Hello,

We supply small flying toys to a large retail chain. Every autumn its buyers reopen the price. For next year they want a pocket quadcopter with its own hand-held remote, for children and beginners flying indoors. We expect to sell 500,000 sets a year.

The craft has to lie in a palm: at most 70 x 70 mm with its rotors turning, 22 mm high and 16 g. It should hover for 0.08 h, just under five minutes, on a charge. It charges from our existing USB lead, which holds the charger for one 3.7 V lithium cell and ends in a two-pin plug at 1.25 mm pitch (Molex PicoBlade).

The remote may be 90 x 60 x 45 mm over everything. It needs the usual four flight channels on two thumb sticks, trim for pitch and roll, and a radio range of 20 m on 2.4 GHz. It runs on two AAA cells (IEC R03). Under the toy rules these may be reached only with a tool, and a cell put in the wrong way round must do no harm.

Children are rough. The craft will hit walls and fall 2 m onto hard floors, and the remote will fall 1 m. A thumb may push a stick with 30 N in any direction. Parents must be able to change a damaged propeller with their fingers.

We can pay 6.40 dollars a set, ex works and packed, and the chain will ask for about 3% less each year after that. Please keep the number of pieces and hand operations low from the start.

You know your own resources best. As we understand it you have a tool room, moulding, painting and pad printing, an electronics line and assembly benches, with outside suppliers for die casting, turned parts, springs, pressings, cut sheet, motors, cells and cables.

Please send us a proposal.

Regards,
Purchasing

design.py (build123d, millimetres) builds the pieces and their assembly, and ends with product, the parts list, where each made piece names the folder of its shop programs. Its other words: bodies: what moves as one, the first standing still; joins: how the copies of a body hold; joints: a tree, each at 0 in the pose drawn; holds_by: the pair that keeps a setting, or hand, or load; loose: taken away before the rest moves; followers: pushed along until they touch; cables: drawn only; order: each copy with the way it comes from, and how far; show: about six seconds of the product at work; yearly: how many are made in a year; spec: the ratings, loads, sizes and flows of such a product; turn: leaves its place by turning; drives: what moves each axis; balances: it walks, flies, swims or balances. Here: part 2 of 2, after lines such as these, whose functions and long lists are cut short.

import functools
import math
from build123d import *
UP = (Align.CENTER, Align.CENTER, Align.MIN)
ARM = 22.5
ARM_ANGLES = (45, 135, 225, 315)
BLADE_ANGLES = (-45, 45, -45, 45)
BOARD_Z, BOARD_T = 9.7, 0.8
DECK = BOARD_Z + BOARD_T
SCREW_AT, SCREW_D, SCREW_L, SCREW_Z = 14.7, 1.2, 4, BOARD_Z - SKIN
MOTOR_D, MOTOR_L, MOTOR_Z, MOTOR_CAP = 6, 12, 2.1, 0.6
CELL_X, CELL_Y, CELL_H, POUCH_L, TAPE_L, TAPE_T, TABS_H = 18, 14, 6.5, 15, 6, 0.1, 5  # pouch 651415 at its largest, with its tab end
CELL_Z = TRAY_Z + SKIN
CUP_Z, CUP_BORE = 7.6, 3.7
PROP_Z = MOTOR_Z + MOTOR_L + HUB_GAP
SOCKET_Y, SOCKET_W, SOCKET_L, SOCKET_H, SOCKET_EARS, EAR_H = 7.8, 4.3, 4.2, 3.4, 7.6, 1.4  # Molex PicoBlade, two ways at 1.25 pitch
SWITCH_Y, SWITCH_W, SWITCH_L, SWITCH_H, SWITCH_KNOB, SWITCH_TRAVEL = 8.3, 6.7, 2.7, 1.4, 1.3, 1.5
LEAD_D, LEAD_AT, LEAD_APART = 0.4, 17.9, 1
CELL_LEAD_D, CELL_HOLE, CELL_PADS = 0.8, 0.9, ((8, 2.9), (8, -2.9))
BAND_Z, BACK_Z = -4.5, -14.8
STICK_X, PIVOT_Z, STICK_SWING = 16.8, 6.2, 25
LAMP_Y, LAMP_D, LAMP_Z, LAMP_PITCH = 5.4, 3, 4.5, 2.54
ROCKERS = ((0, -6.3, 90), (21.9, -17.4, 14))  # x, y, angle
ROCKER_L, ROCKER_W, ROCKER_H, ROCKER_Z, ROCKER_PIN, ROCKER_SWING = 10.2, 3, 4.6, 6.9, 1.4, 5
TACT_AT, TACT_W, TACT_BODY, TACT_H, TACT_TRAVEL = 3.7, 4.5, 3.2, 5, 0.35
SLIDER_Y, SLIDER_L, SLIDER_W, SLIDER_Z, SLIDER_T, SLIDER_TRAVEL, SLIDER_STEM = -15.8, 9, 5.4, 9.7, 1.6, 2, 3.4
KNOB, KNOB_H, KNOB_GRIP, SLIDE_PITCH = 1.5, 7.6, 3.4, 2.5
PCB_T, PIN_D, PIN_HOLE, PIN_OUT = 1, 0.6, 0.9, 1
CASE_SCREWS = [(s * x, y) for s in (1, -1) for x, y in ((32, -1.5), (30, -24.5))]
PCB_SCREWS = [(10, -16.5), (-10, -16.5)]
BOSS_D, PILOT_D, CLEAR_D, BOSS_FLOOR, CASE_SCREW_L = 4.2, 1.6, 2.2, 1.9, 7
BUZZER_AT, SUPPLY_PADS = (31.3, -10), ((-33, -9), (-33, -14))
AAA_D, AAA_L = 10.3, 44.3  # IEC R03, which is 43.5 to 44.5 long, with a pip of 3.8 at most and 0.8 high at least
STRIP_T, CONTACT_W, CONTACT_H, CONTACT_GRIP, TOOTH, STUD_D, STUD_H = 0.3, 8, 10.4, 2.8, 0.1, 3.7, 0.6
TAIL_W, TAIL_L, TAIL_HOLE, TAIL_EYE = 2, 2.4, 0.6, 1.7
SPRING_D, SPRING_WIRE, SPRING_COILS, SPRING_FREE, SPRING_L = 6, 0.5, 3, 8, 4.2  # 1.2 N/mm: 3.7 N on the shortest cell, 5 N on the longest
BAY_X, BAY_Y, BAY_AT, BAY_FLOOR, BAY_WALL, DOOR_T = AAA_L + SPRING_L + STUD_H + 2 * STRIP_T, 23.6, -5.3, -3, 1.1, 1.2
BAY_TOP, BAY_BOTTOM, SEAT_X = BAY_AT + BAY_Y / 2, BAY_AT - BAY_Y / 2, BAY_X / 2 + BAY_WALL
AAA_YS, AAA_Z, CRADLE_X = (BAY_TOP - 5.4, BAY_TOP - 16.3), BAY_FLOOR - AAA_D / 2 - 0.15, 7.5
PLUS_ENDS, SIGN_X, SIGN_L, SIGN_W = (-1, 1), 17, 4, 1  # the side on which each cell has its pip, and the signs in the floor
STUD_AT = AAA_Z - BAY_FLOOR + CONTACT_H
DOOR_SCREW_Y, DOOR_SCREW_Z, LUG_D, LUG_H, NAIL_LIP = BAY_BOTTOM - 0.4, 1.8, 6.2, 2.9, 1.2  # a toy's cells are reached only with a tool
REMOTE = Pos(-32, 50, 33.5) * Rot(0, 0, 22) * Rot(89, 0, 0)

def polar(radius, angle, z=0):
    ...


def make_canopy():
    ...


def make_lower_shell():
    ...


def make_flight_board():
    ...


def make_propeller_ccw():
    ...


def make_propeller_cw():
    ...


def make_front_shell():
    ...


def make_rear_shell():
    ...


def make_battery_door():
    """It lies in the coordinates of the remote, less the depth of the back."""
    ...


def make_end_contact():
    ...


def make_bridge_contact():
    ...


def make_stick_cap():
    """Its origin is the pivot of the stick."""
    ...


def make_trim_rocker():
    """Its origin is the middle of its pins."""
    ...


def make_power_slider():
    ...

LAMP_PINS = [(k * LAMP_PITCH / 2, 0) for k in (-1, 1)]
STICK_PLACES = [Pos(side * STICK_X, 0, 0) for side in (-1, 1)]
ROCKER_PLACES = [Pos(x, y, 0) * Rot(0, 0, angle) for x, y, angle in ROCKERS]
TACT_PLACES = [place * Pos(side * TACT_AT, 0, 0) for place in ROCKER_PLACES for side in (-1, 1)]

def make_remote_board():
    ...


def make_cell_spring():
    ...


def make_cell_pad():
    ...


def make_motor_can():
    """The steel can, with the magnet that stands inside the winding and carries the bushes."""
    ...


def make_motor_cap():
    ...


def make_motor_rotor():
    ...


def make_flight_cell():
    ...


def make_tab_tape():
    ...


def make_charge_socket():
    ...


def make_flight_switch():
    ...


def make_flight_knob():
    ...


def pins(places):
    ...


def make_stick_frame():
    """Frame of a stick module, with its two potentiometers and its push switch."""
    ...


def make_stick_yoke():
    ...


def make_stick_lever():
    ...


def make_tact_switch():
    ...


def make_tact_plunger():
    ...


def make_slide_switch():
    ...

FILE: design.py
def make_slide_knob():
    with BuildPart() as part:
        with Locations((0, 0, 1.05)):
            Box(KNOB, KNOB, KNOB_H - 1.05, align=UP)
            Box(4, 2.6, 2, align=UP)
    return part.part


def make_indicator():
    with BuildPart() as part:
        with Locations((0, 0, LAMP_Z - PCB_T)):
            Cylinder(LAMP_D / 2, 5.1, align=UP)
            fillet(part.edges().sort_by(Axis.Z)[-1], LAMP_D / 2 - 0.1)
            Cylinder(LAMP_D / 2 + 0.4, 1, align=UP)
        with Locations(*LAMP_PINS):
            Cylinder(PIN_D / 2, LAMP_Z - PCB_T, align=UP)
        add(pins(LAMP_PINS))
    return part.part


def make_aaa_cell():
    with BuildPart() as part:
        Cylinder(AAA_D / 2, AAA_L - 1.2, align=UP)
        fillet(part.edges().filter_by(GeomType.CIRCLE), 0.45)
        Cylinder(1.85, AAA_L, align=UP)
    return part.part


def screw(d, length):
    """A pan-head screw that cuts its own thread, with its cross recess."""
    with BuildPart() as part:
        with BuildSketch(Plane.XZ):
            Polygon((0, -length), (0.3 * d, -length), (d / 2, 0.35 * d - length), (d / 2, 0), (0.95 * d, 0), (0.95 * d, 0.48 * d), (0.65 * d, 0.83 * d), (0, 0.83 * d), align=None)
        revolve(axis=Axis.Z)
        with Locations((0, 0, 0.35 * d)), PolarLocations(0, 2, 0, 180):
            Box(d, 0.22 * d, d, align=UP, mode=Mode.SUBTRACT)
    return part.part


def make_shell_screw():
    return screw(SCREW_D, SCREW_L)


def make_case_screw():
    return screw(2, CASE_SCREW_L)


def on_remote(x, y, z):
    return list((REMOTE * Pos(x, y, z)).position)


def remote_way(x, y, z):
    return list((REMOTE * Pos(x, y, z)).position - REMOTE.position)


def contact_place(side, y):
    return REMOTE * Plane((side * BAY_X / 2, y, BAY_FLOOR - CONTACT_H), (0, 0, 1), (-side, 0, 0)).location


if __name__ == "__main__":
    can, motor_cap, rotor, ccw, cw = make_motor_can(), make_motor_cap(), make_motor_rotor(), make_propeller_ccw(), make_propeller_cw()
    frame, yoke, lever, cap = make_stick_frame(), make_stick_yoke(), make_stick_lever(), make_stick_cap()
    rocker, tact, plunger, end_contact = make_trim_rocker(), make_tact_switch(), make_tact_plunger(), make_end_contact()
    shell_screw, case_screw, aaa, spring = make_shell_screw(), make_case_screw(), make_aaa_cell(), make_cell_spring()
    motors = [Pos(polar(ARM, angle, MOTOR_Z)) for angle in ARM_ANGLES]
    propellers = [Pos(polar(ARM, angle, PROP_Z)) * Rot(0, 0, blade) for angle, blade in zip(ARM_ANGLES, BLADE_ANGLES)]
    on_board, flipped = Pos(0, 0, PCB_T), Rot(180, 0, 0)
    assembly = Compound(children=[
        Pos(0, 0, 0) * make_lower_shell(),  # Lower shell-1
        Pos(0, 0, BOARD_Z) * make_flight_board(),  # Flight board-1
        Pos(0, 0, DECK) * make_canopy(),  # Canopy-1
        *[place * can for place in motors],  # Motor can
        *[place * motor_cap for place in motors],  # Motor cap
        *[place * rotor for place in motors],  # Motor rotor
        *[place * ccw for place in propellers[::2]],  # Propeller CCW
        *[place * cw for place in propellers[1::2]],  # Propeller CW
        Pos(0, 0, CELL_Z) * make_flight_cell(),  # Flight cell-1
        Pos(0, 0, CELL_Z) * make_tab_tape(),  # Tab tape-1
        Pos((POUCH_L - CELL_X) / 2, 0, CELL_Z + CELL_H) * make_cell_pad(),  # Cell pad-1
        Pos(0, SOCKET_Y, DECK) * make_charge_socket(),  # Charge socket-1
        Pos(0, SWITCH_Y, BOARD_Z) * make_flight_switch(),  # Flight switch-1
        Pos(SWITCH_TRAVEL / 2, SWITCH_Y, BOARD_Z) * make_flight_knob(),  # Flight knob-1
        *[Pos(polar(SCREW_AT, angle, SCREW_Z)) * flipped * shell_screw for angle in ARM_ANGLES],  # Shell screw
        REMOTE * make_front_shell(),  # Front shell-1
        REMOTE * make_rear_shell(),  # Rear shell-1
        REMOTE * Pos(0, 0, BACK_Z) * make_battery_door(),  # Battery door-1
        REMOTE * make_remote_board(),  # Remote board-1
        *[REMOTE * place * on_board * frame for place in STICK_PLACES],  # Stick frame
        *[REMOTE * place * Pos(0, 0, PIVOT_Z) * yoke for place in STICK_PLACES],  # Stick yoke
        *[REMOTE * place * Pos(0, 0, PIVOT_Z) * lever for place in STICK_PLACES],  # Stick lever
        *[REMOTE * place * Pos(0, 0, PIVOT_Z) * cap for place in STICK_PLACES],  # Stick cap
        *[REMOTE * place * Pos(0, 0, ROCKER_Z) * rocker for place in ROCKER_PLACES],  # Trim rocker
        *[REMOTE * place * on_board * tact for place in TACT_PLACES],  # Tact switch
        *[REMOTE * place * on_board * plunger for place in TACT_PLACES],  # Tact plunger
        REMOTE * Pos(0, SLIDER_Y, PCB_T) * make_slide_switch(),  # Slide switch-1
        REMOTE * Pos(SLIDER_TRAVEL / 2, SLIDER_Y, PCB_T) * make_slide_knob(),  # Slide knob-1
        REMOTE * Pos(SLIDER_TRAVEL / 2, SLIDER_Y, SLIDER_Z) * make_power_slider(),  # Power slider-1
        REMOTE * Pos(0, LAMP_Y, PCB_T) * make_indicator(),  # Indicator-1
        *[contact_place(-1, y) * end_contact for y in AAA_YS],  # End contact
        contact_place(1, sum(AAA_YS) / 2) * make_bridge_contact(),  # Bridge contact-1
        *[contact_place(-plus, y) * Pos(STUD_AT, 0, STRIP_T) * spring for plus, y in zip(PLUS_ENDS, AAA_YS)],  # Cell spring
        *[contact_place(-plus, y) * Pos(STUD_AT, 0, STRIP_T + SPRING_L) * aaa for plus, y in zip(PLUS_ENDS, AAA_YS)],  # AAA cell
        *[REMOTE * Pos(x, y, -BOSS_FLOOR) * flipped * case_screw for x, y in CASE_SCREWS],  # Case screw
        *[REMOTE * Pos(x, y, 0) * flipped * case_screw for x, y in PCB_SCREWS],  # Board screw
        REMOTE * Pos(0, DOOR_SCREW_Y, BACK_Z + DOOR_SCREW_Z) * flipped * case_screw,  # Door screw-1
    ])

WHITE, SKY, BLUE = "#f2f0f5 plastic", "#5cc8e8 plastic", "#22b4e6 plastic"
MOTOR = "coreless DC motor 6 x 12, 3.7 V 0.5 A, 47000 rpm, 3 ohm winding, 0.8 shaft"
STICK = "mini joystick module 11 mm, two 5k potentiometers, push switch, sprung to centre (the left one with friction on its throttle axis)"
TACT = "tact switch 4.5 x 4.5 x 5, 1.6 N, 12 V 50 mA"
SLIDE = "slide switch SS-12D00, 6 V 0.5 A"
MINI_SLIDE = "slide switch MSK-12C02, 6 V 0.3 A"
ROTORS = ("rear left", "rear right", "front right", "front left")  # as the pilot names them
PROPELLERS = ("Propeller CCW-1", "Propeller CW-1", "Propeller CCW-2", "Propeller CW-2")
SPINS = (1, -1, 1, -1)
STICK_AXES = (("throttle", "yaw"), ("pitch", "roll"))
TRIMS = ("pitch trim", "roll trim")
KEYS = ("trim back", "trim forward", "trim left", "trim right")
WIRE_LOOPS = ([((-27.4, -2.7, -2.8), (0, -1, -0.6)), ((-27.2, -13, -9.5), (0, -1, -0.3)), ((-30.4, -16.5, -10.3), (-1, 0, 0)), ((-33.4, -12.8, -9.2), (0, 1, 0.5))],
              [((-27.6, -13.5, -2), (-0.2, -1, -0.3)), ((-31.5, -19.5, -6), (-1, 0, -0.3)), ((-34.8, -16, -5.4), (0, 1, 0.7))])  # place and heading
OUT, BEHIND, ABOVE, BELOW = remote_way(0, 0, 1), remote_way(0, 0, -1), [0, 0, 1], [0, 0, -1]


def copies(name, count):
    return [f"{name}-{k + 1}" for k in range(count)]


def motor_lead(angle, side, colour):
    """From the motor's cap, round its chamfer and up close along the can, so that the cup passes over it; then between two posts of the cage to its pad under the arm."""
    place, axis = Rot(0, 0, angle), Vector(ARM, 0, 0)
    way, close, down = polar(1, 180 - side * 45), MOTOR_D / 2 + LEAD_D, Vector(0, 0, -1)
    points = [(axis + polar(1.2, 180 - side * 45, MOTOR_Z), way + down), (axis + polar(2.2, 180 - side * 45, MOTOR_Z - 0.5), way), (axis + polar(close, 180 - side * 45, MOTOR_Z + 0.7), -down),
              (axis + polar(close, 180 - side * 38, CUP_Z - 1.2), Vector(-0.1, -side * 0.1, 1)), (axis + polar(close, 180 - side * 25, CUP_Z + 0.7), Vector(-0.4, -side * 0.3, 1)),
              (Vector(LEAD_AT, side * LEAD_APART, BOARD_Z - LEAD_D / 2), Vector(-1, 0, 0.2))]
    return {"d": LEAD_D, "finish": f"{colour} rubber", "through": [["craft", list((place * Pos(at)).position), list((place * Pos(along)).position)] for at, along in points]}


def cell_lead(pad, colour):
    """Out of the tape, across over it and up through its hole in the board; it is soldered on the top face, where the iron is clear of the pouch."""
    (x, y), side, tape = pad, math.copysign(1, pad[1]), CELL_Z + TABS_H
    lane = x - 0.3 - side * 0.6
    points = [([lane, -side * 5, tape], [0, side, 0.5]), ([lane, -side * 0.6, tape + 0.7], [0, side, 0]), ([x, y, BOARD_Z], [0, 0, 1]), ([x, y, DECK], [0, 0, 1])]
    return {"d": CELL_LEAD_D, "finish": f"{colour} rubber", "through": [["craft", at, along] for at, along in points]}


def supply_wire(y, slack, pad, colour):
    """From the eye of a contact to its hole in the board, by way of a loop in the left grip that lets the shells be opened."""
    points = [((-BAY_X / 2, y, BAY_FLOOR + TAIL_EYE), (-1, -0.2, 0)), *slack, ((*pad, 0), (0, 0, 1))]
    return {"d": 0.8, "finish": f"{colour} rubber", "through": [["remote", on_remote(*at), remote_way(*along)] for at, along in points]}


product = {
    "name": "CX-10 nano quadcopter with its remote",
    "yearly": 500000,
    "pieces": {
        "Lower shell": {"folder": "lower_shell", "material": "ABS", "finish": WHITE},
        "Canopy": {"folder": "canopy", "material": "ABS", "finish": SKY},
        "Flight board": {"folder": "flight_board", "material": "FR4"},
        "Propeller CCW": {"folder": "propeller_ccw", "material": "PA6", "finish": WHITE},
        "Propeller CW": {"folder": "propeller_cw", "material": "PA6", "finish": WHITE},
        "Cell pad": {"folder": "cell_pad", "material": "foam", "finish": "black foam"},
        "Front shell": {"folder": "front_shell", "material": "ABS", "finish": WHITE},
        "Rear shell": {"folder": "rear_shell", "material": "ABS", "finish": WHITE},
        "Battery door": {"folder": "battery_door", "material": "ABS", "finish": WHITE},
        "Remote board": {"folder": "remote_board", "material": "FR4"},
        "Stick cap": {"folder": "stick_cap", "material": "ABS", "finish": BLUE},
        "Trim rocker": {"folder": "trim_rocker", "material": "ABS", "finish": BLUE},
        "Power slider": {"folder": "power_slider", "material": "ABS", "finish": BLUE},
        "End contact": {"folder": "end_contact", "material": "steel DC01", "finish": "nickel"},
        "Bridge contact": {"folder": "bridge_contact", "material": "steel DC01", "finish": "nickel"},
        "Cell spring": {"folder": "cell_spring", "material": "spring steel", "finish": "nickel"},
        "Motor can": {"bought": MOTOR, "material": "steel", "finish": "nickel", "grams": 1.05},
        "Motor cap": {"bought": MOTOR, "material": "PA6", "finish": "#2f6b4a plastic", "grams": 0.05},
        "Motor rotor": {"bought": MOTOR, "material": "steel", "finish": "copper", "grams": 0.2},
        "Flight cell": {"bought": f"lithium polymer pouch cell 651415, {CELL_X} x {CELL_Y} x {CELL_H} at most, 3.7 V 100 mAh, 25C steady and 50C (5 A) in bursts, with 6 A protection circuit", "finish": "aluminium", "grams": 2.9},
        "Tab tape": {"bought": f"polyimide tape {TAPE_L} mm", "finish": "#d9a514 plastic", "grams": 0.03},
        "Charge socket": {"bought": "Molex PicoBlade 53261-0271 socket, 2 pins, 1 A", "finish": "#f0ead8 plastic", "grams": 0.1},
        "Flight switch": {"bought": MINI_SLIDE, "finish": "nickel", "grams": 0.08},
        "Flight knob": {"bought": MINI_SLIDE, "finish": "#f0ead8 plastic", "grams": 0.01},
        "Shell screw": {"bought": f"TAPPING {SCREW_D}x{SCREW_L}"},
        "Stick frame": {"bought": STICK, "finish": "zinc steel", "grams": 2.4},
        "Stick yoke": {"bought": STICK, "finish": "white plastic", "grams": 0.15},
        "Stick lever": {"bought": STICK, "finish": "black plastic", "grams": 0.15},
        "Tact switch": {"bought": TACT, "finish": "black plastic", "grams": 0.13},
        "Tact plunger": {"bought": TACT, "finish": "black plastic", "grams": 0.02},
        "Slide switch": {"bought": SLIDE, "finish": "nickel", "grams": 0.3},
        "Slide knob": {"bought": SLIDE, "finish": "black plastic", "grams": 0.04},
        "Indicator": {"bought": "red LED lamp 3 mm, 2 V 10 mA", "finish": "#5a1418 plastic", "grams": 0.1},
        "AAA cell": {"bought": "CELL AAA", "grams": 11.5},
        "Case screw": {"bought": f"TAPPING 2x{CASE_SCREW_L}"},
        "Board screw": {"bought": f"TAPPING 2x{CASE_SCREW_L}"},
        "Door screw": {"bought": f"TAPPING 2x{CASE_SCREW_L}"},
    },
    "bodies": {
        "remote": ["Front shell-1"],
        "craft": ["Lower shell-1", "Flight board-1", "Canopy-1", "Flight cell-1", "Tab tape-1", "Cell pad-1", "Charge socket-1", "Flight switch-1", *copies("Motor can", 4), *copies("Motor cap", 4), *copies("Shell screw", 4)],
        **{f"{name} rotor": [rotor_copy, propeller] for name, rotor_copy, propeller in zip(ROTORS, copies("Motor rotor", 4), PROPELLERS)},
        "craft switch": ["Flight knob-1"],
        **{f"{names[0]} yoke": [f"Stick yoke-{k + 1}"] for k, names in enumerate(STICK_AXES)},
        **{f"{names[1]} stick": [f"Stick lever-{k + 1}", f"Stick cap-{k + 1}"] for k, names in enumerate(STICK_AXES)},
        **{f"{name} rocker": [f"Trim rocker-{k + 1}"] for k, name in enumerate(TRIMS)},
        **{f"{name} plunger": [f"Tact plunger-{k + 1}"] for k, name in enumerate(KEYS)},
        "slider": ["Slide knob-1", "Power slider-1"],
    },
    # The motors slip through the board, are pushed up to the roofs of the collars, whose ribs grip them, and are shut in by the cages. Board and shells of each unit are clamped by its screws
    "joins": [
        *[[can_copy, "Canopy-1", "press"] for can_copy in copies("Motor can", 4)],
        *[[propeller, rotor_copy, "press"] for propeller, rotor_copy in zip(PROPELLERS, copies("Motor rotor", 4))],
        ["Lower shell-1", "Canopy-1", "snap"],
        ["Tab tape-1", "Flight cell-1", "glue"],
        ["Cell pad-1", "Flight cell-1", "glue"],
        ["Charge socket-1", "Flight board-1", "solder"],
        ["Flight switch-1", "Flight board-1", "solder"],
        *[[name, "Remote board-1", "solder"] for name in [*copies("Stick frame", 2), *copies("Tact switch", 4), "Slide switch-1", "Indicator-1"]],
        *[[f"Stick cap-{k}", f"Stick lever-{k}", "press"] for k in (1, 2)],
        ["Power slider-1", "Slide knob-1", "press"],
        *[[name, "Rear shell-1", "press"] for name in [*copies("End contact", 2), "Bridge contact-1"]],
        ["Cell spring-1", "Bridge contact-1", "solder"],
        ["Cell spring-2", "End contact-2", "solder"],
    ],
    "joints": [
        {"name": "flight", "type": "turn-slide", "on": "remote", "moves": "craft", "at": [0, 0, BOARD_Z], "axis": ABOVE, "range": [0, 60], "loose": True},
        *[{"name": name, "type": "hinge", "on": "craft", "moves": f"{name} rotor", "at": list(polar(ARM, angle, MOTOR_Z + MOTOR_L)), "axis": [0, 0, spin]} for name, angle, spin in zip(ROTORS, ARM_ANGLES, SPINS)],
        {"name": "craft power", "type": "slide", "on": "craft", "moves": "craft switch", "at": [0, SWITCH_Y, BOARD_Z - SWITCH_H / 2], "axis": [-1, 0, 0], "range": [0, SWITCH_TRAVEL], "holds_by": ["Flight knob-1", "Flight switch-1"]},
        *[{"name": names[0], "type": "hinge", "on": "remote", "moves": f"{names[0]} yoke", "at": on_remote(side * STICK_X, 0, PIVOT_Z), "axis": remote_way(-1, 0, 0), "range": [-STICK_SWING, STICK_SWING],
           "holds_by": [f"Stick yoke-{k + 1}", f"Stick frame-{k + 1}"]} for k, (side, names) in enumerate(zip((-1, 1), STICK_AXES))],
        *[{"name": names[1], "type": "hinge", "on": f"{names[0]} yoke", "moves": f"{names[1]} stick", "at": on_remote(side * STICK_X, 0, PIVOT_Z), "axis": remote_way(0, 1, 0), "range": [-STICK_SWING, STICK_SWING],
           "holds_by": [f"Stick lever-{k + 1}", f"Stick yoke-{k + 1}"]} for k, (side, names) in enumerate(zip((-1, 1), STICK_AXES))],
        # A finger tips a rocker, and the domes of its two switches bring it level again
        *[{"name": name, "type": "hinge", "on": "remote", "moves": f"{name} rocker", "at": on_remote(x, y, ROCKER_Z), "axis": remote_way(*polar(1, angle + 90)), "range": [-ROCKER_SWING, ROCKER_SWING], "holds_by": "hand"}
          for name, (x, y, angle) in zip(TRIMS, ROCKERS)],
        *[{"name": name, "type": "slide", "on": "remote", "moves": f"{name} plunger", "at": on_remote(place.position.X, place.position.Y, PCB_T + TACT_BODY), "axis": BEHIND, "range": [0, TACT_TRAVEL]} for name, place in zip(KEYS, TACT_PLACES)],
        {"name": "remote power", "type": "slide", "on": "remote", "moves": "slider", "at": on_remote(0, SLIDER_Y, PCB_T + 2), "axis": remote_way(-1, 0, 0), "range": [0, SLIDER_TRAVEL], "holds_by": ["Slide knob-1", "Slide switch-1"]},
    ],
    "followers": [{"joint": name, "between": [f"Tact plunger-{k + 1}", f"Trim rocker-{k // 2 + 1}"], "toward": -1} for k, name in enumerate(KEYS)],
    "drives": [{"joint": name, "by": [f"Motor can-{k + 1}", f"Motor rotor-{k + 1}"], "rated": 0.0002, "peak": 0.0005, "speed": 47000 * 6, "brake": False} for k, name in enumerate(ROTORS)],
    "balances": True,
    # Rails of the craft: VBAT, 3.7 V from the pouch cell, feeds the four motors directly: 2.1 A at full throttle, and 5 A at the most while all four start or are blocked, which the cell
    # gives in bursts and the board's planes bear. The slide switch passes only 60 mA, to the four lamps and to the 2.8 V regulator of the controller, the inertial sensor and the radio;
    # that stays under the cell's 2.9 V in such a burst. Each motor (0.5 A, 1.25 A at its peak torque) hangs on its own two leads between VBAT and its 5.7 A MOSFET, Q1 to Q4, with a 1 A flyback
    # diode; the gates are pulled down, so the switch stops all four. The charge socket lies across the cell and its protection; the charger is in the USB lead.
    # Rail of the remote: 3 V from two AAA cells, 90 mA at most, through two wires, the slide switch and a reverse-polarity MOSFET, for the controller, radio, sticks, keys, indicator and buzzer.
    "cables": [
        *[motor_lead(angle, side, colour) for angle, spin in zip(ARM_ANGLES, SPINS) for side, colour in zip((1, -1), ("white", "black") if spin > 0 else ("red", "blue"))],
        *[cell_lead(pad, colour) for pad, colour in zip(CELL_PADS, ("red", "black"))],
        *[supply_wire(*wire) for wire in zip(AAA_YS, WIRE_LOOPS, SUPPLY_PADS, ("red", "black"))],
    ],
    # The remote's wires are soldered to the bare contacts, follow their tails through the floor of the bay, and are soldered to the board before the back goes on. The craft is built
    # on its upturned canopy; the cell's leads are soldered before the board is laid on, the motors' before the lower shell. Leads have no steps of their own
    "order": [
        {"put": ["Front shell-1"]},
        {"put": copies("Trim rocker", 2), "from": BEHIND, "travel": 20},
        {"group": "remote electronics", "steps": [
            {"put": ["Remote board-1"]},
            *[{"put": [f"Tact switch-{k}", f"Tact plunger-{k}"], "from": OUT, "travel": 10} for k in (1, 2, 3, 4)],
            {"put": ["Slide switch-1", "Slide knob-1"], "from": OUT, "travel": 10},
            {"put": ["Indicator-1"], "from": OUT, "travel": 12},
            *[{"put": [f"Stick frame-{k}", f"Stick yoke-{k}", f"Stick lever-{k}"], "from": OUT, "travel": 15} for k in (1, 2)],
            {"put": copies("Stick cap", 2), "from": OUT, "travel": 15},
        ]},
        {"put": ["@remote electronics"], "from": BEHIND, "travel": 35},
        {"put": copies("Board screw", 2), "from": BEHIND, "travel": 12},
        {"put": ["Power slider-1"], "from": OUT, "travel": 12},
        {"group": "back", "steps": [
            {"put": ["Rear shell-1"]},
            {"put": ["End contact-1"], "from": BEHIND, "travel": 18},
            {"group": "minus end", "steps": [{"put": ["End contact-2"]}, {"put": ["Cell spring-2"], "from": remote_way(1, 0, 0), "travel": 5}]},
            {"put": ["@minus end"], "from": BEHIND, "travel": 18},
            {"group": "bridge", "steps": [{"put": ["Bridge contact-1"]}, {"put": ["Cell spring-1"], "from": remote_way(-1, 0, 0), "travel": 5}]},
            {"put": ["@bridge"], "from": BEHIND, "travel": 18},
        ]},
        {"put": ["@back"], "from": BEHIND, "travel": 20},
        {"put": copies("Case screw", 4), "from": BEHIND, "travel": 25},
        {"put": ["AAA cell-1"], "from": BEHIND, "travel": 18},
        {"put": ["AAA cell-2"], "from": BEHIND, "travel": 18},
        {"put": ["Battery door-1"], "turn": {"at": on_remote(0, BAY_TOP, BACK_Z), "axis": remote_way(1, 0, 0), "angle": 25}, "from": remote_way(0, -0.8, -0.6), "travel": 12},
        {"put": ["Door screw-1"], "from": BEHIND, "travel": 12},
        {"group": "craft", "steps": [
            {"put": ["Canopy-1"]},
            {"group": "flight electronics", "steps": [
                {"put": ["Flight board-1"]},
                {"put": ["Charge socket-1"], "from": ABOVE, "travel": 8},
                {"put": ["Flight switch-1", "Flight knob-1"], "from": BELOW, "travel": 8},
                {"group": "cell", "steps": [
                    {"put": ["Flight cell-1"]},
                    {"put": ["Tab tape-1"], "from": [1, 0, 0], "travel": 8},
                    {"put": ["Cell pad-1"], "from": ABOVE, "travel": 5},
                ]},
                {"put": ["@cell"], "from": BELOW, "travel": 12},
            ]},
            {"put": ["@flight electronics"], "from": BELOW, "travel": 12},
            *[{"put": [f"Motor can-{k}", f"Motor cap-{k}", f"Motor rotor-{k}"], "from": BELOW, "travel": 18} for k in (1, 2, 3, 4)],
            {"put": ["Lower shell-1"], "from": BELOW, "travel": 15},
            {"put": copies("Shell screw", 4), "from": BELOW, "travel": 15},
            {"put": list(PROPELLERS), "from": ABOVE, "travel": 8},
        ]},
        {"put": ["@craft"], "from": ABOVE, "travel": 60},
    ],
    "show": [
        {"move": {"remote power": SLIDER_TRAVEL, "craft power": SWITCH_TRAVEL}, "seconds": 0.5},
        {"light": True, "seconds": 0.3},
        {"move": {"throttle": STICK_SWING, **{name: 1080 for name in ROTORS}}, "seconds": 1, "steady": True},
        {"move": {"flight.slide": 50, **dict.fromkeys(TRIMS, ROCKER_SWING), **{name: 3240 for name in ROTORS}}, "seconds": 1.3, "steady": True},
        {"move": {"flight.turn": 90, "yaw": -STICK_SWING, "throttle": 0, "pitch": 15, "roll": 15, **dict.fromkeys(TRIMS, 0), **{name: 5400 for name in ROTORS}}, "seconds": 1.3, "steady": True},
        {"move": {"flight.slide": 0, "flight.turn": 0, "yaw": 0, "throttle": -STICK_SWING, "pitch": 0, "roll": 0, **{name: 7560 for name in ROTORS}}, "seconds": 1.6, "steady": True},
    ],
    "spec": {"grams": 69, "volts": 3.7, "watts": 4.4, "run_hours": 0.08},
}
